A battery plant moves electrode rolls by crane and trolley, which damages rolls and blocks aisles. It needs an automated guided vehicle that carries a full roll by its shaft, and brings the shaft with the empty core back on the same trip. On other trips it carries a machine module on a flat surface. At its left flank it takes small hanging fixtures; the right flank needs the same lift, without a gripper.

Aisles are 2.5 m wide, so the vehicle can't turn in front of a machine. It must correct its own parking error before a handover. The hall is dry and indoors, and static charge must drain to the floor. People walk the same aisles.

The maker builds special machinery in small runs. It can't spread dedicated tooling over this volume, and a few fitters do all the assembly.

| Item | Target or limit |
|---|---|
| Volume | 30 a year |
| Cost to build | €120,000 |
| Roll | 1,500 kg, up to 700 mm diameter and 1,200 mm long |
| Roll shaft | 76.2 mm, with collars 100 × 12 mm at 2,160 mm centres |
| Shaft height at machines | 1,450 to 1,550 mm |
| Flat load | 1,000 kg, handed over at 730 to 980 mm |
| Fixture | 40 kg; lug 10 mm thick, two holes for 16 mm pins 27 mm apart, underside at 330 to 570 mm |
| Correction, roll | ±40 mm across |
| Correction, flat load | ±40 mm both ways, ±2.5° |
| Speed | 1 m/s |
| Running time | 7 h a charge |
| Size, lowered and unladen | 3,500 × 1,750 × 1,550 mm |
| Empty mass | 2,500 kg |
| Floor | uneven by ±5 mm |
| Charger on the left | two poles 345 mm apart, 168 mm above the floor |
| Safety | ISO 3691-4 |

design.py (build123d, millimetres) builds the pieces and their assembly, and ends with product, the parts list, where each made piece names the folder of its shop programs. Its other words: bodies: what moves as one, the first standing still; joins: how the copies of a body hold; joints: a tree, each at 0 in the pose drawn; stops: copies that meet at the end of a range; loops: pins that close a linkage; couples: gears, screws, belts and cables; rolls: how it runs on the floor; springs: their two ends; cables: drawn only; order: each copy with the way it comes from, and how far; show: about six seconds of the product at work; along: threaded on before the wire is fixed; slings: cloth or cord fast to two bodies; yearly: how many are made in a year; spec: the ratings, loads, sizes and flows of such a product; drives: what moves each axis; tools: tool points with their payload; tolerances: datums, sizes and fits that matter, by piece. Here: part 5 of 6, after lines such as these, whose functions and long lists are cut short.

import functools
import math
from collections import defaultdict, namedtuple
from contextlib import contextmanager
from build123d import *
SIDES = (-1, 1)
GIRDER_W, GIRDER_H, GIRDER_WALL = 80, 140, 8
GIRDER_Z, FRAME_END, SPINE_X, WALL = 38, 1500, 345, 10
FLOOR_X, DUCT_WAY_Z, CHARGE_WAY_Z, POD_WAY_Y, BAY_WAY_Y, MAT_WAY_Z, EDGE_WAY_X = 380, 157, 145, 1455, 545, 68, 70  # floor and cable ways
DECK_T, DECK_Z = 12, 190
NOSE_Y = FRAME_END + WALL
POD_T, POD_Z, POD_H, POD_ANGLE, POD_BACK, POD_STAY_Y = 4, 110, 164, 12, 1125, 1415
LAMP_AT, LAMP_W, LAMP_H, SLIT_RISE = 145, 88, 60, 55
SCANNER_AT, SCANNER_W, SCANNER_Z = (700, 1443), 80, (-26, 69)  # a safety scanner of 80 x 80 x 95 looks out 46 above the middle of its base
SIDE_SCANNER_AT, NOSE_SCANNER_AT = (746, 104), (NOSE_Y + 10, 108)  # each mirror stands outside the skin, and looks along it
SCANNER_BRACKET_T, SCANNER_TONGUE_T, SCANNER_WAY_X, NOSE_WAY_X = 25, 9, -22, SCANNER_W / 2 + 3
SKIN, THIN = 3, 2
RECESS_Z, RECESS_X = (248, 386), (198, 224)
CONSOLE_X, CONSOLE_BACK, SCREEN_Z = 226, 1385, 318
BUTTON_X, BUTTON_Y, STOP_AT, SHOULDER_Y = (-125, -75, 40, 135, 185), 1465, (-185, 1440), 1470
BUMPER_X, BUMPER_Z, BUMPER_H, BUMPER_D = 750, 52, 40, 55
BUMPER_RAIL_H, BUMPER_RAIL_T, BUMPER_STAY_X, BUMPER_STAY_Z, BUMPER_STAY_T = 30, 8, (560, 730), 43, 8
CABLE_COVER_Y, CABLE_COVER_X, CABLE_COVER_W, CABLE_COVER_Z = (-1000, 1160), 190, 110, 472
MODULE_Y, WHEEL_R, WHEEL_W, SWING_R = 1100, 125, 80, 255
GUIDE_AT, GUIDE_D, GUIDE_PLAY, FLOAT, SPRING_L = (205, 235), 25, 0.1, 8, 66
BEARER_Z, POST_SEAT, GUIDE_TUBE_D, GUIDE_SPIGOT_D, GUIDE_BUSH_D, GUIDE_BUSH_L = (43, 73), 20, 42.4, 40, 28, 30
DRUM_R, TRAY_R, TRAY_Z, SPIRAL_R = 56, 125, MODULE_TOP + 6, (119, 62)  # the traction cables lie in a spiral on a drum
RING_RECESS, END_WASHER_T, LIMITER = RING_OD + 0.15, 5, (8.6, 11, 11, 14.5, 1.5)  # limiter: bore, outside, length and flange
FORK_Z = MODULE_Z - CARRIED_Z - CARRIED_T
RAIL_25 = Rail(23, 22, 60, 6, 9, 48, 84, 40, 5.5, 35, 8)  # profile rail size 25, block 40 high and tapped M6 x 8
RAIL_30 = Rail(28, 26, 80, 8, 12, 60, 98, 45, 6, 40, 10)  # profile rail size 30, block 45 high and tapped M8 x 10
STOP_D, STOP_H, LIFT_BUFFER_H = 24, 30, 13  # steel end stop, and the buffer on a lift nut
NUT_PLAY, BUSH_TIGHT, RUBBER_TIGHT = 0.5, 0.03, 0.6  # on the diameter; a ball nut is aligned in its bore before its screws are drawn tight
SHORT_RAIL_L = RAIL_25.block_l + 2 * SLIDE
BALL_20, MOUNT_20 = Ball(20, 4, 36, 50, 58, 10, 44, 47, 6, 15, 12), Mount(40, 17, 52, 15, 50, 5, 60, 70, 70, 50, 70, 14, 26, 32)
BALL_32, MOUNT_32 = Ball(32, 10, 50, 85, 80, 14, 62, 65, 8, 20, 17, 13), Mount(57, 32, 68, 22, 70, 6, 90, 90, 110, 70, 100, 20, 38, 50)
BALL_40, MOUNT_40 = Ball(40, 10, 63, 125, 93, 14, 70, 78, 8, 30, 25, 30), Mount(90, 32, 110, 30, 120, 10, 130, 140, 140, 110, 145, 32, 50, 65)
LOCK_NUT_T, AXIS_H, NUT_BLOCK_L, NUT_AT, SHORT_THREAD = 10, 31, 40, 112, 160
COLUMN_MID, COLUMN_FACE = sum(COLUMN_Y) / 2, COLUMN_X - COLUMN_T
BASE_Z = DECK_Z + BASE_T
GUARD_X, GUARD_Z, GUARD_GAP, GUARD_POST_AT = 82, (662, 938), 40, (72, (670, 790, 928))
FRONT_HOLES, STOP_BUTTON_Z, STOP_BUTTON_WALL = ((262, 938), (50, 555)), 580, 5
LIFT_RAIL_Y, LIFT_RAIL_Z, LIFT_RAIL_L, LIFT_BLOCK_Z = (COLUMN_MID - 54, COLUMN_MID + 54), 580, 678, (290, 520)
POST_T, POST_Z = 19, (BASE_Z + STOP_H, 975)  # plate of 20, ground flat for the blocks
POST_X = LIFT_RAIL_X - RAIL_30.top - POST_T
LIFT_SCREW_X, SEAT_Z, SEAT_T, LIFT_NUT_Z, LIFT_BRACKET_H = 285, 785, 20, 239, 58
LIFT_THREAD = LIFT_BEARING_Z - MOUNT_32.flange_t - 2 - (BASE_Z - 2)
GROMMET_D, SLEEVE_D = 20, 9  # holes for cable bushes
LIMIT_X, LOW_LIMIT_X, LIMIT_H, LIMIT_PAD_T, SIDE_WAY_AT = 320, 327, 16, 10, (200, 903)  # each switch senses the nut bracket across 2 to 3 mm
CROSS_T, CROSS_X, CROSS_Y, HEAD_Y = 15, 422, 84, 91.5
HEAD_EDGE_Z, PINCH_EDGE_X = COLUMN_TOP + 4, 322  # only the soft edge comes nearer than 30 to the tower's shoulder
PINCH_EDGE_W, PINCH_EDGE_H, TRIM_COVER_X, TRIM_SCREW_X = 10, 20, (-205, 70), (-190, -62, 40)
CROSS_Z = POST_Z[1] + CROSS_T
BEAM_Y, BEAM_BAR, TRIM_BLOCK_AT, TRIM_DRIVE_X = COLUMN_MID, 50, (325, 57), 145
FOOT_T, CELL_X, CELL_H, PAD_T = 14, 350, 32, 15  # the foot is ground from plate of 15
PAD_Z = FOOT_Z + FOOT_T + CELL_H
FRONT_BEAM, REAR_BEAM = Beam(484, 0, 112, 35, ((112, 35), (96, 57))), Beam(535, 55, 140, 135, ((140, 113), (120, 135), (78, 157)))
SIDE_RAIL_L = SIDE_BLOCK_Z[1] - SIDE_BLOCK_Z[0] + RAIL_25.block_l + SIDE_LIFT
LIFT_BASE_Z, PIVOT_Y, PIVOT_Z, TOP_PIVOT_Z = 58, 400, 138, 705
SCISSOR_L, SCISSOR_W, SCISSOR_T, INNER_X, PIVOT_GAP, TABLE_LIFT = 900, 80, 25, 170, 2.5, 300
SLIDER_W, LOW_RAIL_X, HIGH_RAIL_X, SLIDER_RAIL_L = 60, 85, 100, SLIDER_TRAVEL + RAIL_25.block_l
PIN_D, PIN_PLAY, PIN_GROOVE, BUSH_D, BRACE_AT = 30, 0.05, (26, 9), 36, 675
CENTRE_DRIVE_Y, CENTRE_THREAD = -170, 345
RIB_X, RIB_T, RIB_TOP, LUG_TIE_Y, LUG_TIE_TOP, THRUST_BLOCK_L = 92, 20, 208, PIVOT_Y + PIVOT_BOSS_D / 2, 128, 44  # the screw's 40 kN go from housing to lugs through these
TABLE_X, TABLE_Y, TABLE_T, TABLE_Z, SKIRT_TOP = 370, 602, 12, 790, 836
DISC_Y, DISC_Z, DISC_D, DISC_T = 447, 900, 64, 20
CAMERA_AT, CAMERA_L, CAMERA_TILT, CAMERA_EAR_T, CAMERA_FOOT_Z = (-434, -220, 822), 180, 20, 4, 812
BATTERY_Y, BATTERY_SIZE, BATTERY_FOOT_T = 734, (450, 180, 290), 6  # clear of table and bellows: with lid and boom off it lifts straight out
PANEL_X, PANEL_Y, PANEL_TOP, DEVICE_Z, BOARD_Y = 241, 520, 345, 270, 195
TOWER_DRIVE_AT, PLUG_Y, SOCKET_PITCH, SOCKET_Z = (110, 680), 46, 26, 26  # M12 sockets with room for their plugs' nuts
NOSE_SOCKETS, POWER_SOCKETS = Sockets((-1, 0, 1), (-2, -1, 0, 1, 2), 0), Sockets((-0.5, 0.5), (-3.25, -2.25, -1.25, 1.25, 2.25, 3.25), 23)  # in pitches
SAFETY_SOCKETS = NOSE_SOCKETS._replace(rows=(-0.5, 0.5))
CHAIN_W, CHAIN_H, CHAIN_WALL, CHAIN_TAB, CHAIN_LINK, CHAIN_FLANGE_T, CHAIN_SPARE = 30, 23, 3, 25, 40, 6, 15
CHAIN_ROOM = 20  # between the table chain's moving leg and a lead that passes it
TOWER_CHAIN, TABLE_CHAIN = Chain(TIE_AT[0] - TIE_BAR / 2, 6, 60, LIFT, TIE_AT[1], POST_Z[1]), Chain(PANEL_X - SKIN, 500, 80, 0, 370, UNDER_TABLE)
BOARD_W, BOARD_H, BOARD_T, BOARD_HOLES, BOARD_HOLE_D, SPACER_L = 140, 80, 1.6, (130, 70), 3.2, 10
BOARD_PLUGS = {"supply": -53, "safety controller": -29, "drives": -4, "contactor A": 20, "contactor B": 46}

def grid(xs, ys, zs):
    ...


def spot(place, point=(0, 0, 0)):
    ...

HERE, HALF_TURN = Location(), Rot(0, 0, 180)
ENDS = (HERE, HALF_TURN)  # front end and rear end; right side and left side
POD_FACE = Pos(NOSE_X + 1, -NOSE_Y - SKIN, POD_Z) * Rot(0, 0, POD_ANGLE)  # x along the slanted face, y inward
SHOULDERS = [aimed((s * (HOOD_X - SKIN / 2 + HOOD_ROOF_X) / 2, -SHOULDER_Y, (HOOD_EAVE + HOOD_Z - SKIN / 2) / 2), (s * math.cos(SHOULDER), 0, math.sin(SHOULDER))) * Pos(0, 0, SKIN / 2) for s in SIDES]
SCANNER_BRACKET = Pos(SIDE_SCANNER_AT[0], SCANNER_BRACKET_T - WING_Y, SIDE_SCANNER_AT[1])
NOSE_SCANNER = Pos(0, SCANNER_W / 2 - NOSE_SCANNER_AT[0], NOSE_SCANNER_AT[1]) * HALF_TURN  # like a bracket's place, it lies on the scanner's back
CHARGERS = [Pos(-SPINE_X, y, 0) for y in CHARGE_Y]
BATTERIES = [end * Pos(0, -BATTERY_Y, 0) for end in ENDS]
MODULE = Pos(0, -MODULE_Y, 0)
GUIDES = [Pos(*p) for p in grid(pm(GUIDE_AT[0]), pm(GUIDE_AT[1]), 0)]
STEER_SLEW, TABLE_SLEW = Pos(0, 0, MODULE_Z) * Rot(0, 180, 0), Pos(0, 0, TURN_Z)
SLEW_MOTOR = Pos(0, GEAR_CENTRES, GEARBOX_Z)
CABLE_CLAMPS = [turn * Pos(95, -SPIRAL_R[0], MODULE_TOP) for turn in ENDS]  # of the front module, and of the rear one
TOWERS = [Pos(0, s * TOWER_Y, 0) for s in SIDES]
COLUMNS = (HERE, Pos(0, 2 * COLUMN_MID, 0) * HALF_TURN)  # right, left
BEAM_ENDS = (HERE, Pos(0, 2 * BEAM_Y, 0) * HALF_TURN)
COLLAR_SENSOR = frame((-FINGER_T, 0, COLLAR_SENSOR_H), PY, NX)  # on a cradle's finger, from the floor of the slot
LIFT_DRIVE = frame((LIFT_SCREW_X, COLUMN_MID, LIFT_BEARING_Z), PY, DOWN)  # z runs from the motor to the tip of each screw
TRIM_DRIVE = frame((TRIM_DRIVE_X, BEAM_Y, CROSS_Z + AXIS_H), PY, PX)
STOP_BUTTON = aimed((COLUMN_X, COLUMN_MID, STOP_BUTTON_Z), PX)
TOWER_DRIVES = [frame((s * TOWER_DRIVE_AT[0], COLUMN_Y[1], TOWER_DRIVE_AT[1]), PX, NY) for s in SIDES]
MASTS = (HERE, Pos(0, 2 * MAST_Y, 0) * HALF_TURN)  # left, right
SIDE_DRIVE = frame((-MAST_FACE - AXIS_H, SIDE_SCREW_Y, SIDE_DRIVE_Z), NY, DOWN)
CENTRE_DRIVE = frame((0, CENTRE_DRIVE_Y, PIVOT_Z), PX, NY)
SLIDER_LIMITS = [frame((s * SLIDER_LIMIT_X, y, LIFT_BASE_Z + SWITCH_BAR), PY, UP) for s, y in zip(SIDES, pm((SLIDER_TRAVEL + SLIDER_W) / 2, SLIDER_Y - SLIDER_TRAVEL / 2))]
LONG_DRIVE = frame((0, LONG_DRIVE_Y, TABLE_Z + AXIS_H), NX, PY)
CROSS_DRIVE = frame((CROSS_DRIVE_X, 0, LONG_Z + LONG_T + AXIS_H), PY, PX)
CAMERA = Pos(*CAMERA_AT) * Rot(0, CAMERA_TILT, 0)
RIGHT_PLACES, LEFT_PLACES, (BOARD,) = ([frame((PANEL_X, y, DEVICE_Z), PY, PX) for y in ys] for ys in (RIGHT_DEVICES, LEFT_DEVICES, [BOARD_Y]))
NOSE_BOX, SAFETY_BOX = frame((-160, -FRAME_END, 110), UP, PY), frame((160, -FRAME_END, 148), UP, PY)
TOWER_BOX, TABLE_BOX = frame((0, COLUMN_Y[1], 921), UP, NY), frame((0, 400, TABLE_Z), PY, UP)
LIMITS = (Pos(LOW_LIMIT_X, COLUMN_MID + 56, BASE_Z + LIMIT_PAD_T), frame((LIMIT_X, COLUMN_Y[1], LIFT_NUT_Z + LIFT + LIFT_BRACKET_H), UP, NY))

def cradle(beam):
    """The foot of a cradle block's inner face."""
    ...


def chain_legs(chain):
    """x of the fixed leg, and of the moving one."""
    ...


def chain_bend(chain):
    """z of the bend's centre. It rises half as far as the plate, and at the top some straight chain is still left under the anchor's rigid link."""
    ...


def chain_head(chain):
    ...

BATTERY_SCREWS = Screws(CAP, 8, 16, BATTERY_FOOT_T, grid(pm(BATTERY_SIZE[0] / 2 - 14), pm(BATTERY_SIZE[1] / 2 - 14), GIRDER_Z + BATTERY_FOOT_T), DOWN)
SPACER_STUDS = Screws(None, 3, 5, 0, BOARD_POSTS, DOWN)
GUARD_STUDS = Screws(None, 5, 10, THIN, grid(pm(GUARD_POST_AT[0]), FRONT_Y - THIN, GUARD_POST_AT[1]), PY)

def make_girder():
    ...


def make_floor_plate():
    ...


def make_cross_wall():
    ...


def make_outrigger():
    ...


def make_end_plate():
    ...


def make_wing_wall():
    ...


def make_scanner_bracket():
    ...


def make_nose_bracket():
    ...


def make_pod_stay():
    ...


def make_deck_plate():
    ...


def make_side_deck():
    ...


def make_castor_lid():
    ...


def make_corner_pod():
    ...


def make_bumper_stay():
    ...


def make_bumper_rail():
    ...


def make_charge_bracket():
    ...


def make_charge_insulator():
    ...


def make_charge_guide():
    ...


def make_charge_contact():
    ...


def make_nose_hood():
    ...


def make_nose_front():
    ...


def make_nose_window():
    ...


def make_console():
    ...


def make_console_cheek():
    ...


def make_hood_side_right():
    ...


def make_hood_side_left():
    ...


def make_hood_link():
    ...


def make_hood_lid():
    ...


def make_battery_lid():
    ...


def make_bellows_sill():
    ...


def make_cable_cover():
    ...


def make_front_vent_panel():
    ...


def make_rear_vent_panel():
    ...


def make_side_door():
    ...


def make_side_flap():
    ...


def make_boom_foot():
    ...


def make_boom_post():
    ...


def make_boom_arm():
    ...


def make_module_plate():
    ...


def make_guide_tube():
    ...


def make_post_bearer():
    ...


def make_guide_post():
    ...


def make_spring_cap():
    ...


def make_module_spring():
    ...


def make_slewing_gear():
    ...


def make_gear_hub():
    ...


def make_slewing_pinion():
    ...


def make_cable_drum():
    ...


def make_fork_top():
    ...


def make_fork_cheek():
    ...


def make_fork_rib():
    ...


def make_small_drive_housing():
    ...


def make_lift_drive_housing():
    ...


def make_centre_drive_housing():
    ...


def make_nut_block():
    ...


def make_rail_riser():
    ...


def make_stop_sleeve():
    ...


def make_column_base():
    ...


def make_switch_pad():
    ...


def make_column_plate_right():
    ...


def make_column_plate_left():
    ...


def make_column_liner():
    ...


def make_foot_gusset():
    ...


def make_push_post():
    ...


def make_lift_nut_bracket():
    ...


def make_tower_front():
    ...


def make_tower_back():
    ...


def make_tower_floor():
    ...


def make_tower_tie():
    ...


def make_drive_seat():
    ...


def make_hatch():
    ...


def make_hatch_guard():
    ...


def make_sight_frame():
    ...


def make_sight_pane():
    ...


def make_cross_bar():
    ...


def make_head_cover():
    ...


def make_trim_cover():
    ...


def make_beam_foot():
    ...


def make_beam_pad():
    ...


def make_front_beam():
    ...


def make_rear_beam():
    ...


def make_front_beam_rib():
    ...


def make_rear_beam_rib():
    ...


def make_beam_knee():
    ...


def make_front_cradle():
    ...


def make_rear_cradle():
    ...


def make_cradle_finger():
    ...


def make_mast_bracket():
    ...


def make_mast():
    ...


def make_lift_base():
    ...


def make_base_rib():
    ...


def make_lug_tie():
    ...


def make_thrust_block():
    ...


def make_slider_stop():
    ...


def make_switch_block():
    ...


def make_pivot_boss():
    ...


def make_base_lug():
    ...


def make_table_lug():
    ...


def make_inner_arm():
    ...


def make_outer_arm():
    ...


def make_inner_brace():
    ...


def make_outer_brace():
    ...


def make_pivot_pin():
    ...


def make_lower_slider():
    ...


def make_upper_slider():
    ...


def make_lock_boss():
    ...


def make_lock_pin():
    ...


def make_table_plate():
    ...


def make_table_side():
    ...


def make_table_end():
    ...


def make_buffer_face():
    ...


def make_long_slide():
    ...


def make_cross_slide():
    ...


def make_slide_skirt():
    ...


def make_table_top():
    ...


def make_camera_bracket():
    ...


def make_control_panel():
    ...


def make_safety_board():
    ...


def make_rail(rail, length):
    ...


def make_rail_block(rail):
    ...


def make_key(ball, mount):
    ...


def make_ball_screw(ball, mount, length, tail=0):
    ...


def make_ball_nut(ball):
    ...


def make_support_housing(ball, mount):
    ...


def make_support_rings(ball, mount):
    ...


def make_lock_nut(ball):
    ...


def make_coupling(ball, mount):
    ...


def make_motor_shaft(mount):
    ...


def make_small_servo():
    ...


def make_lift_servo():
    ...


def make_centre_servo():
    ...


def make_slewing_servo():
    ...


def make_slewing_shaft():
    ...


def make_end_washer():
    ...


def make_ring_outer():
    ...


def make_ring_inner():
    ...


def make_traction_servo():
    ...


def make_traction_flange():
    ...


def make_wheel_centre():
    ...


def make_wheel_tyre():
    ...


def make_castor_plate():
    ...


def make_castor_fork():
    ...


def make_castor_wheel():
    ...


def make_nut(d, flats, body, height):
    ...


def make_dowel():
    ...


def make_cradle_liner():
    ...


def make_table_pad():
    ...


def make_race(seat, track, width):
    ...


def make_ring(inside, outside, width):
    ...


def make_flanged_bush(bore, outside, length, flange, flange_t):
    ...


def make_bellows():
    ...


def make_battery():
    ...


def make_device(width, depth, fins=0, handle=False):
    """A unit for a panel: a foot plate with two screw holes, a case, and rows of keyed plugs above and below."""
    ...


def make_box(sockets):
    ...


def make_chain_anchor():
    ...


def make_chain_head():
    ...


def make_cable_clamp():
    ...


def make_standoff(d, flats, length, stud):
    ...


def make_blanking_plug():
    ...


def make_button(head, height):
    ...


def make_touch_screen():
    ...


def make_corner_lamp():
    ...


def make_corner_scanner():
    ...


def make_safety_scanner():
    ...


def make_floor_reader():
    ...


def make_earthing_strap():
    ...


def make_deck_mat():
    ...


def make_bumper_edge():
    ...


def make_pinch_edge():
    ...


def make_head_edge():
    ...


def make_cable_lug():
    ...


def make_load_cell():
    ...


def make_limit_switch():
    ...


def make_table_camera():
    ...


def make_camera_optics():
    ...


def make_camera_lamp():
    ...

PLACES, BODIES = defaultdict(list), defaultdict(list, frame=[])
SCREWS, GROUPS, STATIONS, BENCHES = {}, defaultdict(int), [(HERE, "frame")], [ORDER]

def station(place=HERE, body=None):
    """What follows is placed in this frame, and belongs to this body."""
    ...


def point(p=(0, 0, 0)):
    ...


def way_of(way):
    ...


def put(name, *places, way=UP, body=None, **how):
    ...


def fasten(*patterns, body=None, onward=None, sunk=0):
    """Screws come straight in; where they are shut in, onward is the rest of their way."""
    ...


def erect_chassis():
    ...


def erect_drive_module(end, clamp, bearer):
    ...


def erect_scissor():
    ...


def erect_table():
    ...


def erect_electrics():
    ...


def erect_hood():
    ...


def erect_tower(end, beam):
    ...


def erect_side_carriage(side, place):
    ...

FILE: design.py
def erect():
    erect_chassis()
    for k, (end, place, clamp) in enumerate(zip(("front", "rear"), ENDS, CABLE_CLAMPS)):
        with station(place * MODULE):
            erect_drive_module(end, clamp, f"Post bearer-{1 + k * len(GUIDES)}")
    put("Battery", *BATTERIES)
    fasten(BATTERY_SCREWS.at(*BATTERIES))
    erect_scissor()
    erect_electrics()
    erect_hood()
    erect_table()
    for end, place, beam in zip(("front", "rear"), TOWERS, (FRONT_BEAM, REAR_BEAM)):
        with station(place):
            erect_tower(end, beam)
    for side, place in zip(("left", "right"), MASTS):
        erect_side_carriage(side, place)


def copies(name, piece):
    return [place * piece for place in PLACES[name]]


erect()


# ---------------------------------------------------------------- cables
# Rails:
#   51.2 V battery rail: two packs of 100 Ah in parallel, each with its own protection, 25 mm2 a pole, through the isolator and its 150 A fuse
#     to the first busbar of the fuse box.
#   51.2 V drive rail: the second busbar, behind the two main contactors in series, 150 A at most; the braking resistor holds it under 58 V. Its fused ways:
#     three drives on the right panel, 63 A on 2 x 10 mm2 each; each tower, 32 A on 2 x 6 mm2; the table, 25 A on 2 x 4 mm2;
#     each steering servo and the braking resistor, 16 A on 2 x 1.5 mm2.
#     A tower's box is fed on 2 x 4 mm2; the outputs of all boxes have their own fuses, of 10 A at 51.2 V and 2 A at 24 V.
#   51.2 V charging rail: 80 A from the two contacts, 25 mm2, through the charging contactor to the isolator; the contacts are dead until docked.
#   24 V rail: 20 A from the converter, which has a 16 A way on the first busbar, on 2 x 2.5 mm2 to the branch fuse box. Its ways: the vehicle controller,
#     15 A on 2 x 1.5 mm2, whose five trunks to the boxes have 4 A each; the safety controller, 4 A, the safety board, 3 A, and the wireless unit, 1 A, on 0.75 mm2.
# Motors with a separate drive have one cable for the winding, and a thin one for brake and encoder:
#   front traction, centre lift, rear traction: the three drives on the right panel, 3 x 6 mm2;
#   two lift servos in each tower: the two drives behind its hatch, 3 x 2.5 mm2.
# Motors with the driver built in have one cable of 2 x 1.5 mm2 with CANopen:
#   steering servos, from the fuse box; trim and side lift servos, from the tower's box; table long, cross and turn servos, from the table's box.
# Sensors:
#   corner scanners, which navigate and warn but guard nobody, code reader, lamps, screen, start buttons and selector: inputs and outputs of the box in each nose;
#   each collar sensor: the switch input of the load cell under it;
#   a tower's load cells and limit switches: inputs of its box; the centre lift's limit switches: inputs of its drive; table camera: the table's box; the packs' management: the controller.
# Stop circuit: each device has its own lead and its own pair of inputs, with test pulses:
#   on the safety box in each nose, nine: the two NC contacts of the console's and the shoulders' stop buttons; the two reset buttons, which act as they are let go;
#     the bumper edge; the nose scanner and two side scanners (8 cores: supply, two safe outputs, two pairs that choose the field set).
#     Its tenth socket takes the trunk to the safety controller, 5 cores of 0.5 mm2: 24 V 1 A and CANopen Safety;
#   on the safety controller, seven: the two mats, each tower's ring of four pinch edges, the rear columns' two stop buttons, and the contactors' return.
#     A tower's box wires its share through to a cable of 12 cores: two test pulses, four for the buttons, four for the edges, two for safe torque off.
#   Mats and edges are on four-wire inputs, which trip on a short between the plates and on a break.
# Fields: a nose scanner sees all that lies ahead of its nose, and the side scanners see each flank and past the pods, so that the six fields close round the vehicle.
#   Each steering servo's safe encoder has a cable to the safety controller, and the traction encoders are looped through their drives to it.
#   From angle and speed it chooses the field set, and it trips on a speed over that set's limit:
#     travel, both wheels within 15 degrees, 1 m/s: 0.9 m ahead (0.18 to react, 0.36 to brake when loaded, 0.25 allowance) and 0.3 m to the sides;
#     sideways or turning, 0.3 m/s: 0.4 m all round;
#     standing, while a lift or slide moves: 0.5 m all round;
#     docking at either flank or working there, 0.1 m/s: that flank's field ends at the charger or station, whose contour both of its scanners must see; the others stay 0.5 m.
#   The controller's two outputs drive the safety board's force-guided relays. Each relay feeds one main contactor and one channel of the safe torque off
#   of the panel's drives; two more outputs reach that of the towers' drives. Either contactor cuts every motor's supply, and the brakes fall.
#   The NC contacts of both relays and both contactors return in series: if one has welded, the controller takes no reset.
CABLES = []
POWER, MOTOR, SIGNAL, PLUS = "black rubber", "#e07a1f rubber", "#303030 rubber", "red rubber"


def cable(d, finish, *way):
    """Straight runs between corners that are rounded to a little over three diameters, or to a corner's fourth number; a name changes the body."""
    body, corners = STATIONS[-1][1], []
    for item in way:
        if isinstance(item, str):
            body = item
        else:
            corners.append((body, Vector(item[:3]), item[3] if len(item) > 3 else 3.1 * d))
    runs = [(b - a).normalized() for (_, a, _), (_, b, _) in zip(corners, corners[1:])]
    through = [(*corners[0][:2], runs[0])]
    for (body, p, radius), into, out in zip(corners[1:], runs, runs[1:]):
        back = radius * math.tan(math.radians(into.get_angle(out)) / 2)
        through += [entry for entry in ((body, p - into * back, into), (body, p + out * back, out)) if (entry[1] - through[-1][1]).length > 0.5]
    through.append((*corners[-1][:2], runs[-1]))
    CABLES.append({"d": d, "finish": finish, "through": [[body, point(p), way_of(run)] for body, p, run in through]})


def level(p, z):
    return p[0], p[1], z


def arch(d, finish, start, z, *way):
    """From one plug to the height z, along that height by the given (x, y), and into another plug."""
    cable(d, finish, start, *[level(p, z) for p in (start, *way)], way[-1])


def plug(place, along, out=20, side=1):
    return spot(place, (along, side * PLUG_Y, out))


def socket(box, row, column, out=0):
    return spot(box, (row * SOCKET_PITCH, column * SOCKET_PITCH, SOCKET_Z + out))


def lead(box, row, column, out):
    return socket(box, row, column), socket(box, row, column, out)


def through_chain(chain, y, z, carrier):
    """From the height z down the fixed leg, and round the bend into the moving one."""
    (fixed, moving), low = chain_legs(chain), chain_bend(chain) - chain.r
    return (fixed, y, z), (fixed, y, low, chain.r), carrier, (moving, y, low, chain.r)


def energy_chain(chain, carrier):
    cable(CHAIN_H - CHAIN_WALL, "black plastic", *through_chain(chain, chain.y, chain.screw_z - CHAIN_TAB - CHAIN_LINK, carrier), spot(chain_head(chain), (0, 0, -CHAIN_LINK)))


def servo_plug(place, out):
    """The way into the socket at the end of a small servo."""
    return [spot(place, (12, 0, -MOUNT_20.motor_face - 165 - v)) for v in (out, 0)]


def slewing_plug(place, out, side=-1):
    return [spot(place * SLEW_MOTOR, (208 + v, side * 12, -48)) for v in (out, 0)]


ISOLATOR, FUSES, CONTACTOR_A, CONTACTOR_B, FRONT_DRIVE, CENTRE_AMPLIFIER, REAR_DRIVE = RIGHT_PLACES
WIRELESS, CONVERTER, BRANCHES, CONTROLLER, SAFETY, RESISTOR, CHARGER = (HALF_TURN * place for place in LEFT_PLACES)
PACK_TOP = GIRDER_Z + BATTERY_SIZE[2] + 16


def terminal(name):
    return spot(HALF_TURN * BOARD, (BOARD_PLUGS[name], BOARD_H / 2 - 1, SPACER_L + BOARD_T + 4))

def wire_panels():
    for finish, y, z, out in ((PLUS, BATTERY_Y - 30, 394, 18), (POWER, BATTERY_Y + 30, 382, 30)):
        arch(11, finish, (180, -y, PACK_TOP), z, (PANEL_X + out, -BAY_WAY_Y), plug(ISOLATOR, -34, out))
        arch(11, finish, (180, y, PACK_TOP), z, (PANEL_X + out - 8, BAY_WAY_Y), plug(ISOLATOR, 18, out - 4))
        arch(11, finish, plug(ISOLATOR, 34, out + 16), 351, plug(FUSES, -56, out + 16))
    for start, end, out in (((FUSES, 64), (CONTACTOR_A, 24), 32), ((CONTACTOR_A, -24), (CONTACTOR_B, 24), 44)):
        arch(11, PLUS, plug(*start, out), 351, plug(*end, out))
    arch(11, PLUS, plug(CONTACTOR_B, -24, 32), 363, plug(FUSES, 50, 44))
    amplifiers = (FRONT_DRIVE, CENTRE_AMPLIFIER, REAR_DRIVE)
    for k, amplifier in enumerate(amplifiers):
        for finish, out in ((PLUS, 14 + 14 * k), (POWER, 21 + 14 * k)):
            arch(7, finish, plug(FUSES, 60 - 14 * k, out, -1), 201, plug(amplifier, -55, out, -1))
    for a, b in zip((FUSES, *amplifiers), amplifiers):
        arch(5, SIGNAL, plug(a, 62, 22), 334, plug(b, -58, 22))  # bus, also for the steering servos, and safe torque off
    arch(8, POWER, plug(FUSES, -14, 46), 343, (PANEL_X + 55, -300), (PANEL_X + 55, -540), (-PANEL_X - 55, -540), (-PANEL_X - 55, -330), plug(RESISTOR, 20, 30))
    for finish, place, z, out, lane in ((PLUS, CHARGERS[0], 135, 18, -BAY_WAY_Y), (POWER, CHARGERS[1], 95, 32, -BAY_WAY_Y)):
        y, x, end = place.position.Y, GIRDER_W / 2 - SPINE_X, plug(CHARGER, -18, out)
        cable(11, finish, spot(place, (-16, 0, CHARGE_WAY_Z)), (x, y, CHARGE_WAY_Z), (x, y - 150, z), (x, lane, z), (out - 240, lane, z), (out - 240, lane, 200 + out), (end[0], lane + 8, 290), (end[0], lane + 8, 378), level(end, 378), end)
        arch(11, finish, plug(CHARGER, 24, out), 362, (-PANEL_X - out, out - 560), (PANEL_X + out, out - 560), plug(ISOLATOR, -18, out + 12))
    arch(7, POWER, plug(FUSES, -68, 22), 340, (PANEL_X + 22, -530), (-PANEL_X - 46, -530), (-PANEL_X - 46, 130), plug(CONVERTER, -20, 34))
    arch(7, POWER, plug(CONVERTER, 46, 22, -1), 201, plug(BRANCHES, -18, 22, -1))
    arch(7, POWER, plug(BRANCHES, 18, 22, -1), 201, plug(CONTROLLER, -62, 22, -1))
    arch(5, SIGNAL, plug(BRANCHES, -20, 24), 345, plug(WIRELESS, 30, 24))
    arch(5, SIGNAL, plug(BRANCHES, 14, 36, -1), 207, plug(SAFETY, -44, 36, -1))
    arch(5, SIGNAL, plug(BRANCHES, 20, 22), 350, terminal("supply"))
    arch(5, SIGNAL, plug(CONTROLLER, -48, 40), 352, plug(WIRELESS, 16, 26))
    arch(5, SIGNAL, plug(CONTROLLER, 66, 14, -1), 207, plug(SAFETY, -30, 14, -1))
    arch(5, SIGNAL, plug(SAFETY, 48, 15), 334, terminal("safety controller"))
    arch(5, SIGNAL, plug(CONTROLLER, 66, 40), 342, plug(CHARGER, -26, 44))
    for name, lane, z, end in (("drives", 520, 393, plug(FRONT_DRIVE, -40, 14)), ("contactor A", 528, 386, plug(CONTACTOR_A, -14, 14)), ("contactor B", 536, 379, plug(CONTACTOR_B, -14, 14))):
        arch(6, SIGNAL, terminal(name), z, (-256, -lane), (252, -lane), end)
    arch(6, SIGNAL, plug(CONTROLLER, -62, 32), 383, (-273, 523), (273, 523), plug(REAR_DRIVE, 60, 32))
    for s in SIDES:
        arch(5, SIGNAL, (-180, s * (BATTERY_Y - 30), PACK_TOP), 372, (-248, s * BAY_WAY_Y), plug(CONTROLLER, -s * 16, 14))
        end = plug(SAFETY, s * 36, 14)
        cable(5, SIGNAL, (s * (SPINE_X + 1), -s * BAY_WAY_Y, MAT_WAY_Z), (s * 150, -s * BAY_WAY_Y, MAT_WAY_Z), (s * 150, -s * BAY_WAY_Y, 400), (-246, -s * 522, 400), (-246, end[1], 400), end)
    for d, finish, along, x, z, back in ((11, MOTOR, 20, 10, 244, 315), (6, SIGNAL, 48, 24, 256, 265)):
        start = plug(CENTRE_AMPLIFIER, along, 16)
        top, end = z + 124, spot(CENTRE_DRIVE, (0, 82, -MOUNT_40.motor_face - back))
        cable(d, finish, start, level(start, top), (start[0], BAY_WAY_Y, top), (x, BAY_WAY_Y, top), (x, BAY_WAY_Y, z + 18), (0, 380, z + 18), level(end, z + 18), end)
    for s, switch in zip(SIDES, SLIDER_LIMITS):  # each lead runs between the centre drive and a rib; under the slider it lies on the base
        (x, y, z), end = spot(switch, (10, 0, 12)), plug(CENTRE_AMPLIFIER, 34 + 6 * s, 24)
        front, back, lane, top = CENTRE_DRIVE_Y - THRUST_BLOCK_L, BAY_WAY_Y + 10, s * (RIB_X - 12), 344 - 3 * s
        past = min(lane, chain_legs(TABLE_CHAIN)[1] - CHAIN_H / 2 - CHAIN_ROOM)  # behind the servo it keeps out of the way of the table's chain
        under = [(x, y + 20, z), (x, y + 50, LIFT_BASE_Z + 2), (x, front - 66, LIFT_BASE_Z + 2)] if s < 0 else []
        cable(4, SIGNAL, (x, y, z), *under, (x, front - 26, z), (lane, front, z), (lane, PIVOT_Y - 50, z), (past, PIVOT_Y, PIVOT_Z),
              (past, back, PIVOT_Z), (past, back, top), (end[0], back, top), level(end, top), end)


def spiral(start, z):
    """The traction cables go round the drum until they pass into its core; the turns open and close as the wheel is steered."""
    turn = 600 if start < 0 else 780
    outer, inner = SPIRAL_R
    polar = lambda r, a: (r * math.cos(math.radians(a)), r * math.sin(math.radians(a)), z)
    return [polar(outer + (inner - outer) * a / turn, start - a) for a in range(0, turn + 1, 30)]


def wire_end(end, place, tower, clamp, s):
    """The trunks to one end of the vehicle; s is 1 at the front. They run beside the battery, so that it lifts out between them."""
    here = lambda *points: [spot(place, p) for p in points]
    along = lambda p, z, y: (p, level(p, z), (p[0], y, z))
    slot, way, module, fork = CABLE_COVER_Y[s < 0], tower.position.Y + 90, f"{end} module", f"{end} fork"
    before = tower.position.Y + COLUMN_MID + s * 105  # here they turn inward, clear of the lift's nuts
    cable(12, POWER, *along(plug(FUSES, -s * 20, 26), 380, before), (170, slot, 380), (46, slot, 380), (46, slot, 456), (212, slot, 456), (210, way, 560), spot(tower, (165, 128, 590)), spot(tower, plug(TOWER_DRIVES[1], 55, 22, -1)))
    for d, start, z, dy, column in ((7, plug(CONTROLLER, s * 32, 16), 398, 0, 1.25), (6, plug(SAFETY, s * 14, 22), 390, -10, 2.25)):
        y, (plugged, out) = slot + dy, lead(TOWER_BOX, 0.5, column, 116)
        cable(d, SIGNAL, *along(start, z, before), (-170, y, 385), (0, y, 385), (0, y, 440), (-205, y, 440), (-205, way - 10 + dy, 720), *[spot(tower, p) for p in (level(out, 720), out, plugged)])
    cable(8, POWER, *along(plug(FUSES, -s * 36, 14), 356, -s * 556), *([(-250, -556, 356)] if s > 0 else []), *here((-245, -790, 365)), module, *here(*slewing_plug(MODULE * STEER_SLEW, 37, 1)))
    start, under = plug(SAFETY, s * 58, 44, -1), DECK_Z + 14  # the safe encoders' cables run under the devices: first the angle's, then the speed's
    cable(5, SIGNAL, start, level(start, under), (-303, start[1] - s * 60, under), (-303, -s * 600, under), *([] if s > 0 else [(262, 600, under)]),
          *here((-262, -790, 365)), module, *here(*slewing_plug(MODULE * STEER_SLEW, 54)))
    start, entry = plug(FRONT_DRIVE if s > 0 else REAR_DRIVE, -s * 32, 50, -1), plug(SAFETY, s * 20, 44, -1)
    arch(5, SIGNAL, start, under, (303, start[1] - s * 60), (303, -s * 578), (-295, -s * 578), (-295, entry[1] - s * 30), entry)
    entry, core = spot(place * MODULE * clamp), place * MODULE * Rot(0, 0, 30)
    for d, finish, out, z, lift, dy in ((11, MOTOR, 46, 358, 0, 0), (6, SIGNAL, 38, 372, 9.5, 9)):
        low = TRAY_Z + 6 + lift
        coil = [spot(place * MODULE, p) for p in spiral(-90 * s, low)]
        start = plug(FRONT_DRIVE if s > 0 else REAR_DRIVE, -s * 20, out)
        run = [*along(start, z, before), (220, before - 70, z), (220, entry[1], z)] if s > 0 else along(start, z, entry[1])
        cable(d, finish, *run, module, (140, entry[1], low), *coil[:len(coil) // 2], fork, *coil[len(coil) // 2:-1],
              *[spot(core, p) for p in ((62, -23, low), (20, -41, low), (-20, dy, low), (-20, dy, FORK_Z + 6), (97, dy, FORK_Z + 6))],
              *here((135 + 1.5 * lift, 72 + dy - MODULE_Y, 196), (135 + 1.5 * lift, 25 - MODULE_Y, 196)))
    for d, start, top, z, (plugged, down) in ((8, plug(CONTROLLER, s * 48, 30), 374, 232, lead(NOSE_BOX, 0, -2, 60)), (6, plug(SAFETY, s * 24, 36), 362, 208, lead(SAFETY_BOX, -0.5, 1, 87))):
        cable(d, SIGNAL, *along(start, top, -s * 556), *([] if s > 0 else [(278, 556, top)]),
              *here((-278, -700, z + 30), (-278, -790, z), (-235, -840, z), (-235, -1372, z), level(down, z), down, plugged))


def wire_nose():
    """With the nose off, both boxes are reached through the deck's service opening."""
    for s, leads in zip(SIDES, ((lead(NOSE_BOX, 1, -1, 22), lead(NOSE_BOX, 0, 0, 44), lead(SAFETY_BOX, -0.5, 0, 74)),
                                (lead(NOSE_BOX, 1, 2, 52), lead(NOSE_BOX, 1, 1, 60), lead(SAFETY_BOX, -0.5, 2, 34)))):
        mirror = lambda *points: [(s * x, y, z) for x, y, z in points]
        ways = (((-4, 3), [(620, 3 - POD_WAY_Y, 160), (SCANNER_AT[0] - 24, -SCANNER_AT[1], 152)]),
                ((0, -4), [(480, -1490, POD_Z), *[spot(POD_FACE, (x, 16, 0)) for x in (40, LAMP_AT - LAMP_W / 2)]]),
                ((4, 3), [(400, -1175, SIDE_SCANNER_AT[1]), *[spot(SCANNER_BRACKET, (SCANNER_WAY_X, y, 0)) for y in (-60, 0)]]))
        for (start, out), ((dy, dz), way) in zip(leads, ways):
            over = [(s * 200, out[1], SAFETY_BOX.position.Z)] if s * out[0] < 0 else []  # across the nose, between the safety box's rows
            cable(5, SIGNAL, start, out, *over, *mirror(*[(x, dy - POD_WAY_Y, DUCT_WAY_Z + dz) for x in (248, 400)], *way))
    cable(6, SIGNAL, *lead(SAFETY_BOX, -0.5, -2, 32), *[spot(NOSE_SCANNER, (SCANNER_WAY_X, y, 0)) for y in (-38, 0)])
    cable(5, SIGNAL, *lead(NOSE_BOX, -1, 2, 68), (150, -1406, 85), (150, 70 - FRAME_END, 85))
    start, out = lead(SAFETY_BOX, -0.5, -1, 44)
    cable(5, SIGNAL, start, out, (EDGE_WAY_X, *out[1:]), (EDGE_WAY_X, out[1], BUMPER_Z), (EDGE_WAY_X, -NOSE_Y - SKIN - BUMPER_RAIL_T, BUMPER_Z))
    # the leads of screen and buttons are long enough to lift the nose off and unplug them
    under, start, out = RECESS_Z[0] - 24, *lead(NOSE_BOX, -1, 0, 84)
    cable(6, SIGNAL, start, out, level(out, 190), (-60, out[1], 190), (0, -1360, 250), (0, -1360, SCREEN_Z), (0, -CONSOLE_BACK - THIN, SCREEN_Z))
    left_reset, left_start, selector, right_reset, right_start = BUTTON_X
    cable(5, SIGNAL, *lead(NOSE_BOX, 1, 0, 26), (left_start, -BUTTON_Y, 170), (left_start, -BUTTON_Y, under - 10))
    cable(4, SIGNAL, (left_start + 11, -BUTTON_Y, under), (selector - 11, -BUTTON_Y, under))
    cable(4, SIGNAL, *[(x, y - BUTTON_Y, under) for x, y in ((selector + 11, 0), (right_reset - 55, 0), (right_reset - 20, -22), (right_reset + 15, -22), (right_start - 10, -5))])
    for column, reach, x, y in ((-1, 70, *STOP_AT), (0, 48, left_reset, BUTTON_Y), (1, 38, right_reset, BUTTON_Y)):
        start, out = lead(SAFETY_BOX, 0.5, column, reach)
        cable(4, SIGNAL, start, out, level(out, under), (x, out[1], under), (x, 11 - y, under))
    for place, column, reach in zip(SHOULDERS, (-2, 2), (77, 26)):
        (start, out), behind = lead(SAFETY_BOX, 0.5, column, reach), spot(place, (0, 0, -58))
        cable(4, SIGNAL, start, out, level(out, under - 26), (behind[0], out[1], under), behind, spot(place, (0, 0, -34)))


def wire_tower(end, beam):
    carriage, trimmed = f"{end} carriage", f"{end} beam"
    arch(12, POWER, plug(TOWER_DRIVES[0], 50, 22, -1), 585, plug(TOWER_DRIVES[1], -50, 22, -1))
    cable(10, POWER, plug(TOWER_DRIVES[1], -55, 30), (55, 120, 765), (0, 66, 800), *lead(TOWER_BOX, 0, 0, 58)[::-1])
    start, out = lead(TOWER_BOX, -0.5, 1.25, 16)
    cable(5, SIGNAL, start, out, level(out, 780), level(plug(TOWER_DRIVES[0], 36, 46), 760), plug(TOWER_DRIVES[0], 36, 46))  # bus and safe torque off
    arch(5, SIGNAL, plug(TOWER_DRIVES[0], 40, 16), 745, plug(TOWER_DRIVES[1], -40, 16))
    for side, amplifier, column in zip(SIDES, TOWER_DRIVES, COLUMNS[::-1]):
        for d, finish, along in ((8, MOTOR, 165), (6, SIGNAL, 125)):
            start = plug(amplifier, side * (LIFT_SCREW_X - along - TOWER_DRIVE_AT[0]) + side * 5, 36)
            cable(d, finish, start, level(start, 752), *[spot(column * LIFT_DRIVE, (0, -along, v - MOUNT_32.motor_face)) for v in (36, 2)])
    moving, cell_z, cell_x, low = chain_legs(TOWER_CHAIN)[1], PAD_Z - 17, CELL_X - 27, CROSS_Z + 6
    over = servo_plug(TRIM_DRIVE, 45)
    energy_chain(TOWER_CHAIN, carriage)
    for d, finish, column, y, way in ((4, SIGNAL, -1.25, -3.5, [(moving, -3.5, 956), (-40, -3.5, 956), (-70, COLUMN_MID - CROSS_Y + PINCH_EDGE_W, 965)]),
                                      (8, POWER, -2.25, 4, [(moving, 4, over[0][2]), (over[0][0], 8, over[0][2]), *over]),
                                      (5, SIGNAL, -3.25, 11.5, [(moving, 11.5, low + 12), (-60, 20, low + 12), (-160, 20, low), (-160, 112, low), (-60, 112, low),
                                                                trimmed, (-60, 112, cell_z), (-230, 112, cell_z), (-275, BEAM_Y + 8, cell_z), (-cell_x, BEAM_Y + 8, cell_z)])):
        start = socket(TOWER_BOX, 0.5, column)
        cable(d, finish, start, (start[0], y, start[2]), *through_chain(TOWER_CHAIN, y, start[2], carriage), *way)
    for u, v, z in grid(SIDES, SIDES, POST_Z[1] - PINCH_EDGE_H / 2):  # these link the four pinch edges in a ring
        cable(4, SIGNAL, carriage, *[(u * x, COLUMN_MID + v * (y - PINCH_EDGE_W / 2), z) for x, y in ((PINCH_EDGE_X, CROSS_Y), (POST_X, HEAD_Y + SKIN))])
    half = [(cell_x, BEAM_Y - 8, cell_z), (cell_x - 16, BEAM_Y - 8, cell_z), (cell_x - 32, BEAM_Y, PAD_Z + PAD_T + beam.rise - 3)]  # from one load cell to the other, under the beam
    cable(5, SIGNAL, trimmed, *half, *[(-x, y, z) for x, y, z in half[::-1]])
    eye, over_beam = spot(cradle(beam) * Pos(0, 0, beam.block_h) * COLLAR_SENSOR, (0, 8, 10)), cradle(beam).position.Z + 4
    for place in BEAM_ENDS:  # from each collar sensor over the beam and down to the load cell
        cable(4, SIGNAL, trimmed, *[spot(place, p) for p in (eye, level(eye, over_beam), (CELL_X, BEAM_Y - 62, over_beam), (CELL_X, BEAM_Y - 62, cell_z), (CELL_X, BEAM_Y - 28, cell_z))])
    for column, z, way in ((-1.25, 765, [(270, 140, 765), (270, 140, BASE_Z + LIMIT_PAD_T + 12), spot(LIMITS[0], (-10, 0, 12))]), (-2.25, 775, [(290, 140, 775), (290, 140, 647), spot(LIMITS[1], (0, 8, 10))])):
        start, out = lead(TOWER_BOX, -0.5, column, 14)
        cable(4, SIGNAL, start, out, level(out, z), (190, 110, z), (215, 140, z), *way)
    for s in SIDES if end == "rear" else ():
        start, out = lead(TOWER_BOX, -0.5, -s * 3.25, 16)
        way = ((190, 108, 755), (215, 140, 755), (258, 140, 755), (258, 140, 222), (370, 140, 222), (370, COLUMN_MID, 222), (370, COLUMN_MID, STOP_BUTTON_Z), spot(STOP_BUTTON, (0, 0, -34)))
        cable(5, SIGNAL, start, out, level(out, 755), *[(s * x, y, z) for x, y, z in way])  # it passes under the push post to the column's stop button


def wire_side_carriages():
    for s, mast in zip(SIDES, MASTS):
        x, z = s * SIDE_WAY_AT[0], SIDE_WAY_AT[1]
        over = servo_plug(mast * SIDE_DRIVE, 28)
        cable(8, POWER, *[spot(TOWERS[0], p) for p in (*lead(TOWER_BOX, -0.5, -s * 3.25, 36), (x, 88, z), (x, 195, z), (s * 470, 195, z), (s * 470, 195, over[0][2]))], *over)


def wire_table():
    moving, top = chain_legs(TABLE_CHAIN)[1], TABLE_Z + SOCKET_Z + 36
    energy_chain(TABLE_CHAIN, "table")
    for d, finish, start, z, way, y, at in ((10, POWER, plug(FUSES, 34, 24), 376, [(PANEL_X + 24, 340), (chain_legs(TABLE_CHAIN)[0], 420)], TABLE_CHAIN.y - 4.5, (0, 0)),
                                            (7, SIGNAL, plug(CONTROLLER, -32, 30), 367, [(-PANEL_X - 30, 533), (140, 533)], TABLE_CHAIN.y + 5, (0.5, -2.25))):
        cable(d, finish, start, *[level(p, z) for p in (start, *way)], *through_chain(TABLE_CHAIN, y, z, "table"), (moving, y, top), *lead(TABLE_BOX, *at, 36)[::-1])
    with station(body="table"):
        low = TABLE_Z + 12
        cable(8, POWER, *lead(TABLE_BOX, -0.5, 1.25, 28), (-32, 320, 844), (-70, 250, low), (-70, -450, low), *servo_plug(LONG_DRIVE, 45))
        cable(8, POWER, *lead(TABLE_BOX, -0.5, 2.25, 28), (-70, 330, 844), (-120, 260, low), (-120, -260, low), "long slide", (-220, -260, low), (-220, 12, low + 10), *servo_plug(CROSS_DRIVE, 75))
        cable(8, POWER, *lead(TABLE_BOX, -0.5, -1.25, 28), (150, 387, 844), (150, 560, 852), "cross slide", (290, 560, 880), (290, 300, 895), *slewing_plug(TABLE_SLEW, 42))
        cable(6, SIGNAL, *lead(TABLE_BOX, -0.5, 3.25, 22), (-200, 340, 838), (-348, 300, CAMERA_FOOT_Z), (-348, CAMERA_AT[1], CAMERA_FOOT_Z), spot(CAMERA, (30, 0, 0)))


def wire():
    wire_panels()
    for end, place, tower, clamp, beam, s in zip(("front", "rear"), ENDS, TOWERS, CABLE_CLAMPS, (FRONT_BEAM, REAR_BEAM), (1, -1)):
        wire_end(end, place, tower, clamp, s)
        with station(place):
            wire_nose()
        with station(tower):
            wire_tower(end, beam)
    wire_side_carriages()
    wire_table()


wire()

if __name__ == "__main__":
    assembly = Compound(children=[
        *copies("Floor plate", make_floor_plate()),  # Floor plate
        *copies("Girder", make_girder()),  # Girder
        *copies("Outrigger", make_outrigger()),  # Outrigger
        *copies("Cross wall", make_cross_wall()),  # Cross wall
        *copies("End plate", make_end_plate()),  # End plate
        *copies("Wing wall", make_wing_wall()),  # Wing wall
        *copies("Post bearer", make_post_bearer()),  # Post bearer
        *copies("Deck plate", make_deck_plate()),  # Deck plate
        *copies("Pod stay", make_pod_stay()),  # Pod stay
        *copies("Nose bracket", make_nose_bracket()),  # Nose bracket
        *copies("Nose scanner", make_safety_scanner()),  # Nose scanner
        *copies("Floor code reader", make_floor_reader()),  # Floor code reader
        *copies("Earthing strap", make_earthing_strap()),  # Earthing strap
        *copies("Nose box", make_box(NOSE_SOCKETS)),  # Nose box
        *copies("Safety box", make_box(SAFETY_SOCKETS)),  # Safety box
        *copies("Guide post", make_guide_post()),  # Guide post
        *copies("Side deck", make_side_deck()),  # Side deck
        *copies("Deck mat", make_deck_mat()),  # Deck mat
        *copies("Corner scanner", make_corner_scanner()),  # Corner scanner
        *copies("Scanner bracket", make_scanner_bracket()),  # Scanner bracket
        *copies("Side scanner", make_safety_scanner()),  # Side scanner
        *copies("Castor plate", make_castor_plate()),  # Castor plate
        *copies("Castor fork", make_castor_fork()),  # Castor fork
        *copies("Castor wheel", make_castor_wheel()),  # Castor wheel
        *copies("Castor lid", make_castor_lid()),  # Castor lid
        *copies("Nut M10", make_nut(10, 16, 8.4, 11.4)),  # Nut M10
        *copies("Corner pod", make_corner_pod()),  # Corner pod
        *copies("Bumper stay", make_bumper_stay()),  # Bumper stay
        *copies("Corner lamp", make_corner_lamp()),  # Corner lamp
        *copies("Charge bracket", make_charge_bracket()),  # Charge bracket
        *copies("Cable bush", make_flanged_bush(13, GROMMET_D + RUBBER_TIGHT, 7, 26, 2)),  # Cable bush
        *copies("Charge insulator", make_charge_insulator()),  # Charge insulator
        *copies("Charge contact", make_charge_contact()),  # Charge contact
        *copies("Cable lug", make_cable_lug()),  # Cable lug
        *copies("Charge guide", make_charge_guide()),  # Charge guide
        *copies("Module plate", make_module_plate()),  # Module plate
        *copies("Guide tube", make_guide_tube()),  # Guide tube
        *copies("Guide bush", make_ring(GUIDE_D, GUIDE_BUSH_D + BUSH_TIGHT, GUIDE_BUSH_L)),  # Guide bush
        *copies("Slewing ring outer", make_ring_outer()),  # Slewing ring outer
        *copies("Slewing ring inner", make_ring_inner()),  # Slewing ring inner
        *copies("Slewing servo", make_slewing_servo()),  # Slewing servo
        *copies("Slewing servo shaft", make_slewing_shaft()),  # Slewing servo shaft
        *copies("Slewing pinion", make_slewing_pinion()),  # Slewing pinion
        *copies("End washer", make_end_washer()),  # End washer
        *copies("Stop sleeve", make_stop_sleeve()),  # Stop sleeve
        *copies("Gear hub", make_gear_hub()),  # Gear hub
        *copies("Slewing gear", make_slewing_gear()),  # Slewing gear
        *copies("Fork top", make_fork_top()),  # Fork top
        *copies("Fork cheek", make_fork_cheek()),  # Fork cheek
        *copies("Fork rib", make_fork_rib()),  # Fork rib
        *copies("Cable drum", make_cable_drum()),  # Cable drum
        *copies("Compression limiter", make_flanged_bush(*LIMITER)),  # Compression limiter
        *copies("Traction servo", make_traction_servo()),  # Traction servo
        *copies("Traction servo flange", make_traction_flange()),  # Traction servo flange
        *copies("Drive wheel centre", make_wheel_centre()),  # Drive wheel centre
        *copies("Drive wheel tyre", make_wheel_tyre()),  # Drive wheel tyre
        *copies("Cable clamp", make_cable_clamp()),  # Cable clamp
        *copies("Module spring", make_module_spring()),  # Module spring
        *copies("Spring cap", make_spring_cap()),  # Spring cap
        *copies("Battery", make_battery()),  # Battery
        *copies("Lift base", make_lift_base()),  # Lift base
        *copies("Base lug", make_base_lug()),  # Base lug
        *copies("Lug tie", make_lug_tie()),  # Lug tie
        *copies("Thrust block", make_thrust_block()),  # Thrust block
        *copies("Base rib", make_base_rib()),  # Base rib
        *copies("Slider stop", make_slider_stop()),  # Slider stop
        *copies("Slider rail", make_rail(RAIL_25, SLIDER_RAIL_L)),  # Slider rail
        *copies("Slider rail block", make_rail_block(RAIL_25)),  # Slider rail block
        *copies("Centre drive housing", make_centre_drive_housing()),  # Centre drive housing
        *copies("Bearing unit 30 housing", make_support_housing(BALL_40, MOUNT_40)),  # Bearing unit 30 housing
        *copies("Bearing unit 30 inner rings", make_support_rings(BALL_40, MOUNT_40)),  # Bearing unit 30 inner rings
        *copies("Centre ball screw", make_ball_screw(BALL_40, MOUNT_40, CENTRE_THREAD)),  # Centre ball screw
        *copies("Centre ball nut", make_ball_nut(BALL_40)),  # Centre ball nut
        *copies("Lower slider", make_lower_slider()),  # Lower slider
        *copies("Lock nut M30", make_lock_nut(BALL_40)),  # Lock nut M30
        *copies("Key for shaft 25", make_key(BALL_40, MOUNT_40)),  # Key for shaft 25
        *copies("Centre servo", make_centre_servo()),  # Centre servo
        *copies("Centre servo shaft", make_motor_shaft(MOUNT_40)),  # Centre servo shaft
        *copies("Coupling 25 to 32", make_coupling(BALL_40, MOUNT_40)),  # Coupling 25 to 32
        *copies("Inner brace", make_inner_brace()),  # Inner brace
        *copies("Inner arm", make_inner_arm()),  # Inner arm
        *copies("Pivot bush", make_flanged_bush(PIN_D, BUSH_D + BUSH_TIGHT, SCISSOR_T, 46, 2)),  # Pivot bush
        *copies("Pivot boss", make_pivot_boss()),  # Pivot boss
        *copies("Pivot pin", make_pivot_pin()),  # Pivot pin
        *copies("Outer brace", make_outer_brace()),  # Outer brace
        *copies("Outer arm", make_outer_arm()),  # Outer arm
        *copies("Table plate", make_table_plate()),  # Table plate
        *copies("Table end", make_table_end()),  # Table end
        *copies("Table side", make_table_side()),  # Table side
        *copies("Table lug", make_table_lug()),  # Table lug
        *copies("Lock boss", make_lock_boss()),  # Lock boss
        *copies("Chain head", make_chain_head()),  # Chain head
        *copies("Upper slider", make_upper_slider()),  # Upper slider
        *copies("Small drive housing", make_small_drive_housing()),  # Small drive housing
        *copies("Bearing unit 15 housing", make_support_housing(BALL_20, MOUNT_20)),  # Bearing unit 15 housing
        *copies("Bearing unit 15 inner rings", make_support_rings(BALL_20, MOUNT_20)),  # Bearing unit 15 inner rings
        *copies("Short ball screw", make_ball_screw(BALL_20, MOUNT_20, SHORT_THREAD)),  # Short ball screw
        *copies("Short ball nut", make_ball_nut(BALL_20)),  # Short ball nut
        *copies("Nut block", make_nut_block()),  # Nut block
        *copies("Lock nut M15", make_lock_nut(BALL_20)),  # Lock nut M15
        *copies("Small servo", make_small_servo()),  # Small servo
        *copies("Small servo shaft", make_motor_shaft(MOUNT_20)),  # Small servo shaft
        *copies("Coupling 12 to 14", make_coupling(BALL_20, MOUNT_20)),  # Coupling 12 to 14
        *copies("Lock pin", make_lock_pin()),  # Lock pin
        *copies("Control panel", make_control_panel()),  # Control panel
        *copies("Chain anchor", make_chain_anchor()),  # Chain anchor
        *copies("Fused isolator", make_device(90, 52, handle=True)),  # Fused isolator
        *copies("Fuse box", make_device(150, 56)),  # Fuse box
        *copies("Main contactor", make_device(70, 54)),  # Main contactor
        *copies("Servo drive", make_device(140, 56, 10)),  # Servo drive
        *copies("Wireless unit", make_device(90, 32)),  # Wireless unit
        *copies("Voltage converter", make_device(120, 44, 8)),  # Voltage converter
        *copies("Branch fuse box", make_device(60, 44)),  # Branch fuse box
        *copies("Vehicle controller", make_device(150, 52, 16)),  # Vehicle controller
        *copies("Safety controller", make_device(130, 50)),  # Safety controller
        *copies("Braking resistor", make_device(130, 40, 14)),  # Braking resistor
        *copies("Charging contactor", make_device(70, 54)),  # Charging contactor
        *copies("Board spacer", make_standoff(3, 5.5, SPACER_L, SPACER_STUDS.length)),  # Board spacer
        *copies("Safety board", make_safety_board()),  # Safety board
        *copies("Hood side right", make_hood_side_right()),  # Hood side right
        *copies("Hood side left", make_hood_side_left()),  # Hood side left
        *copies("Front vent panel", make_front_vent_panel()),  # Front vent panel
        *copies("Side flap", make_side_flap()),  # Side flap
        *copies("Side door", make_side_door()),  # Side door
        *copies("Rear vent panel", make_rear_vent_panel()),  # Rear vent panel
        *copies("Nose front", make_nose_front()),  # Nose front
        *copies("Nose hood", make_nose_hood()),  # Nose hood
        *copies("Console", make_console()),  # Console
        *copies("Console cheek", make_console_cheek()),  # Console cheek
        *copies("Touch screen", make_touch_screen()),  # Touch screen
        *copies("Reset button", make_button(28, 14)),  # Reset button
        *copies("Button nut", make_ring(22, 30, 6)),  # Button nut
        *copies("Start button", make_button(28, 14)),  # Start button
        *copies("Mode selector", make_button(28, 26)),  # Mode selector
        *copies("Emergency stop button", make_button(40, 36)),  # Emergency stop button
        *copies("Shoulder button", make_button(44, 24)),  # Shoulder button
        *copies("Nose window", make_nose_window()),  # Nose window
        *copies("Bumper rail", make_bumper_rail()),  # Bumper rail
        *copies("Cable sleeve", make_ring(6, SLEEVE_D + RUBBER_TIGHT, 22)),  # Cable sleeve
        *copies("Bumper edge", make_bumper_edge()),  # Bumper edge
        *copies("Hood link", make_hood_link()),  # Hood link
        *copies("Hood lid", make_hood_lid()),  # Hood lid

        *copies("Bellows sill", make_bellows_sill()),  # Bellows sill
        *copies("Battery lid", make_battery_lid()),  # Battery lid
        *copies("Cable cover", make_cable_cover()),  # Cable cover
        *copies("Boom foot", make_boom_foot()),  # Boom foot
        *copies("Boom post", make_boom_post()),  # Boom post
        *copies("Boom arm", make_boom_arm()),  # Boom arm
        *copies("Bellows", make_bellows()),  # Bellows
        *copies("Rail riser", make_rail_riser()),  # Rail riser
        *copies("Short rail", make_rail(RAIL_25, SHORT_RAIL_L)),  # Short rail
        *copies("Short rail block", make_rail_block(RAIL_25)),  # Short rail block
        *copies("Power box", make_box(POWER_SOCKETS)),  # Power box
        *copies("Table buffer", make_ring(9, DISC_D, DISC_T)),  # Table buffer
        *copies("Buffer face", make_buffer_face()),  # Buffer face
        *copies("Camera bracket", make_camera_bracket()),  # Camera bracket
        *copies("Table camera", make_table_camera()),  # Table camera
        *copies("Table camera optics", make_camera_optics()),  # Table camera optics
        *copies("Table camera lamp", make_camera_lamp()),  # Table camera lamp
        *copies("Long slide", make_long_slide()),  # Long slide
        *copies("Cross slide", make_cross_slide()),  # Cross slide
        *copies("Slide skirt", make_slide_skirt()),  # Slide skirt
        *copies("Table top", make_table_top()),  # Table top
        *copies("Table pad", make_table_pad()),  # Table pad
        *copies("Tower back", make_tower_back()),  # Tower back
        *copies("Limit switch", make_limit_switch()),  # Limit switch
        *copies("Column base", make_column_base()),  # Column base
        *copies("Column plate right", make_column_plate_right()),  # Column plate right
        *copies("Foot gusset", make_foot_gusset()),  # Foot gusset
        *copies("Column liner", make_column_liner()),  # Column liner
        *copies("Lift rail", make_rail(RAIL_30, LIFT_RAIL_L)),  # Lift rail
        *copies("Lift rail block", make_rail_block(RAIL_30)),  # Lift rail block
        *copies("Blanking plug", make_blanking_plug()),  # Blanking plug
        *copies("Switch pad", make_switch_pad()),  # Switch pad
        *copies("Switch block", make_switch_block()),  # Switch block
        *copies("Push post", make_push_post()),  # Push post
        *copies("Column plate left", make_column_plate_left()),  # Column plate left
        *copies("Lift drive housing", make_lift_drive_housing()),  # Lift drive housing
        *copies("Bearing unit 20 housing", make_support_housing(BALL_32, MOUNT_32)),  # Bearing unit 20 housing
        *copies("Bearing unit 20 inner rings", make_support_rings(BALL_32, MOUNT_32)),  # Bearing unit 20 inner rings
        *copies("Lift ball screw", make_ball_screw(BALL_32, MOUNT_32, LIFT_THREAD, 15)),  # Lift ball screw
        *copies("Lift ball nut", make_ball_nut(BALL_32)),  # Lift ball nut
        *copies("Lift nut bracket", make_lift_nut_bracket()),  # Lift nut bracket
        *copies("Lift buffer", make_ring(33, 48, LIFT_BUFFER_H)),  # Lift buffer
        *copies("Lock nut M20", make_lock_nut(BALL_32)),  # Lock nut M20
        *copies("Key for shaft 17", make_key(BALL_32, MOUNT_32)),  # Key for shaft 17
        *copies("Bearing 6204 inner ring", make_race(20, 28.6, 14)),  # Bearing 6204 inner ring
        *copies("Bearing 6204 outer ring", make_race(47, 28.7, 14)),  # Bearing 6204 outer ring
        *copies("Drive seat", make_drive_seat()),  # Drive seat
        *copies("Dowel", make_dowel()),  # Dowel
        *copies("Lift servo", make_lift_servo()),  # Lift servo
        *copies("Lift servo shaft", make_motor_shaft(MOUNT_32)),  # Lift servo shaft
        *copies("Coupling 17 to 20", make_coupling(BALL_32, MOUNT_32)),  # Coupling 17 to 20
        *copies("Tower floor", make_tower_floor()),  # Tower floor
        *copies("Tower tie", make_tower_tie()),  # Tower tie
        *copies("Tower front", make_tower_front()),  # Tower front
        *copies("Hatch", make_hatch()),  # Hatch
        *copies("Guard post", make_standoff(5, 8, GUARD_GAP, GUARD_STUDS.length)),  # Guard post
        *copies("Nut M5", make_nut(5, 8, 4.7, 6.2)),  # Nut M5
        *copies("Washer M5", make_ring(5.3, 10, 1)),  # Washer M5
        *copies("Hatch guard", make_hatch_guard()),  # Hatch guard
        *copies("Sight frame", make_sight_frame()),  # Sight frame
        *copies("Sight pane", make_sight_pane()),  # Sight pane
        *copies("Cross bar", make_cross_bar()),  # Cross bar
        *copies("Pinch edge", make_pinch_edge()),  # Pinch edge
        *copies("Head edge", make_head_edge()),  # Head edge
        *copies("Trim cover", make_trim_cover()),  # Trim cover
        *copies("Head cover", make_head_cover()),  # Head cover
        *copies("Beam foot", make_beam_foot()),  # Beam foot
        *copies("Load cell", make_load_cell()),  # Load cell
        *copies("Front beam", make_front_beam()),  # Front beam
        *copies("Beam pad", make_beam_pad()),  # Beam pad
        *copies("Front beam rib", make_front_beam_rib()),  # Front beam rib
        *copies("Front cradle", make_front_cradle()),  # Front cradle
        *copies("Cradle liner", make_cradle_liner()),  # Cradle liner
        *copies("Cradle finger", make_cradle_finger()),  # Cradle finger
        *copies("Collar sensor", make_limit_switch()),  # Collar sensor
        *copies("Rear beam", make_rear_beam()),  # Rear beam
        *copies("Beam knee", make_beam_knee()),  # Beam knee
        *copies("Rear beam rib", make_rear_beam_rib()),  # Rear beam rib
        *copies("Rear cradle", make_rear_cradle()),  # Rear cradle
        *copies("Mast bracket", make_mast_bracket()),  # Mast bracket
        *copies("Mast", make_mast()),  # Mast
        *copies("Side rail", make_rail(RAIL_25, SIDE_RAIL_L)),  # Side rail
        *copies("Side rail block", make_rail_block(RAIL_25)),  # Side rail block
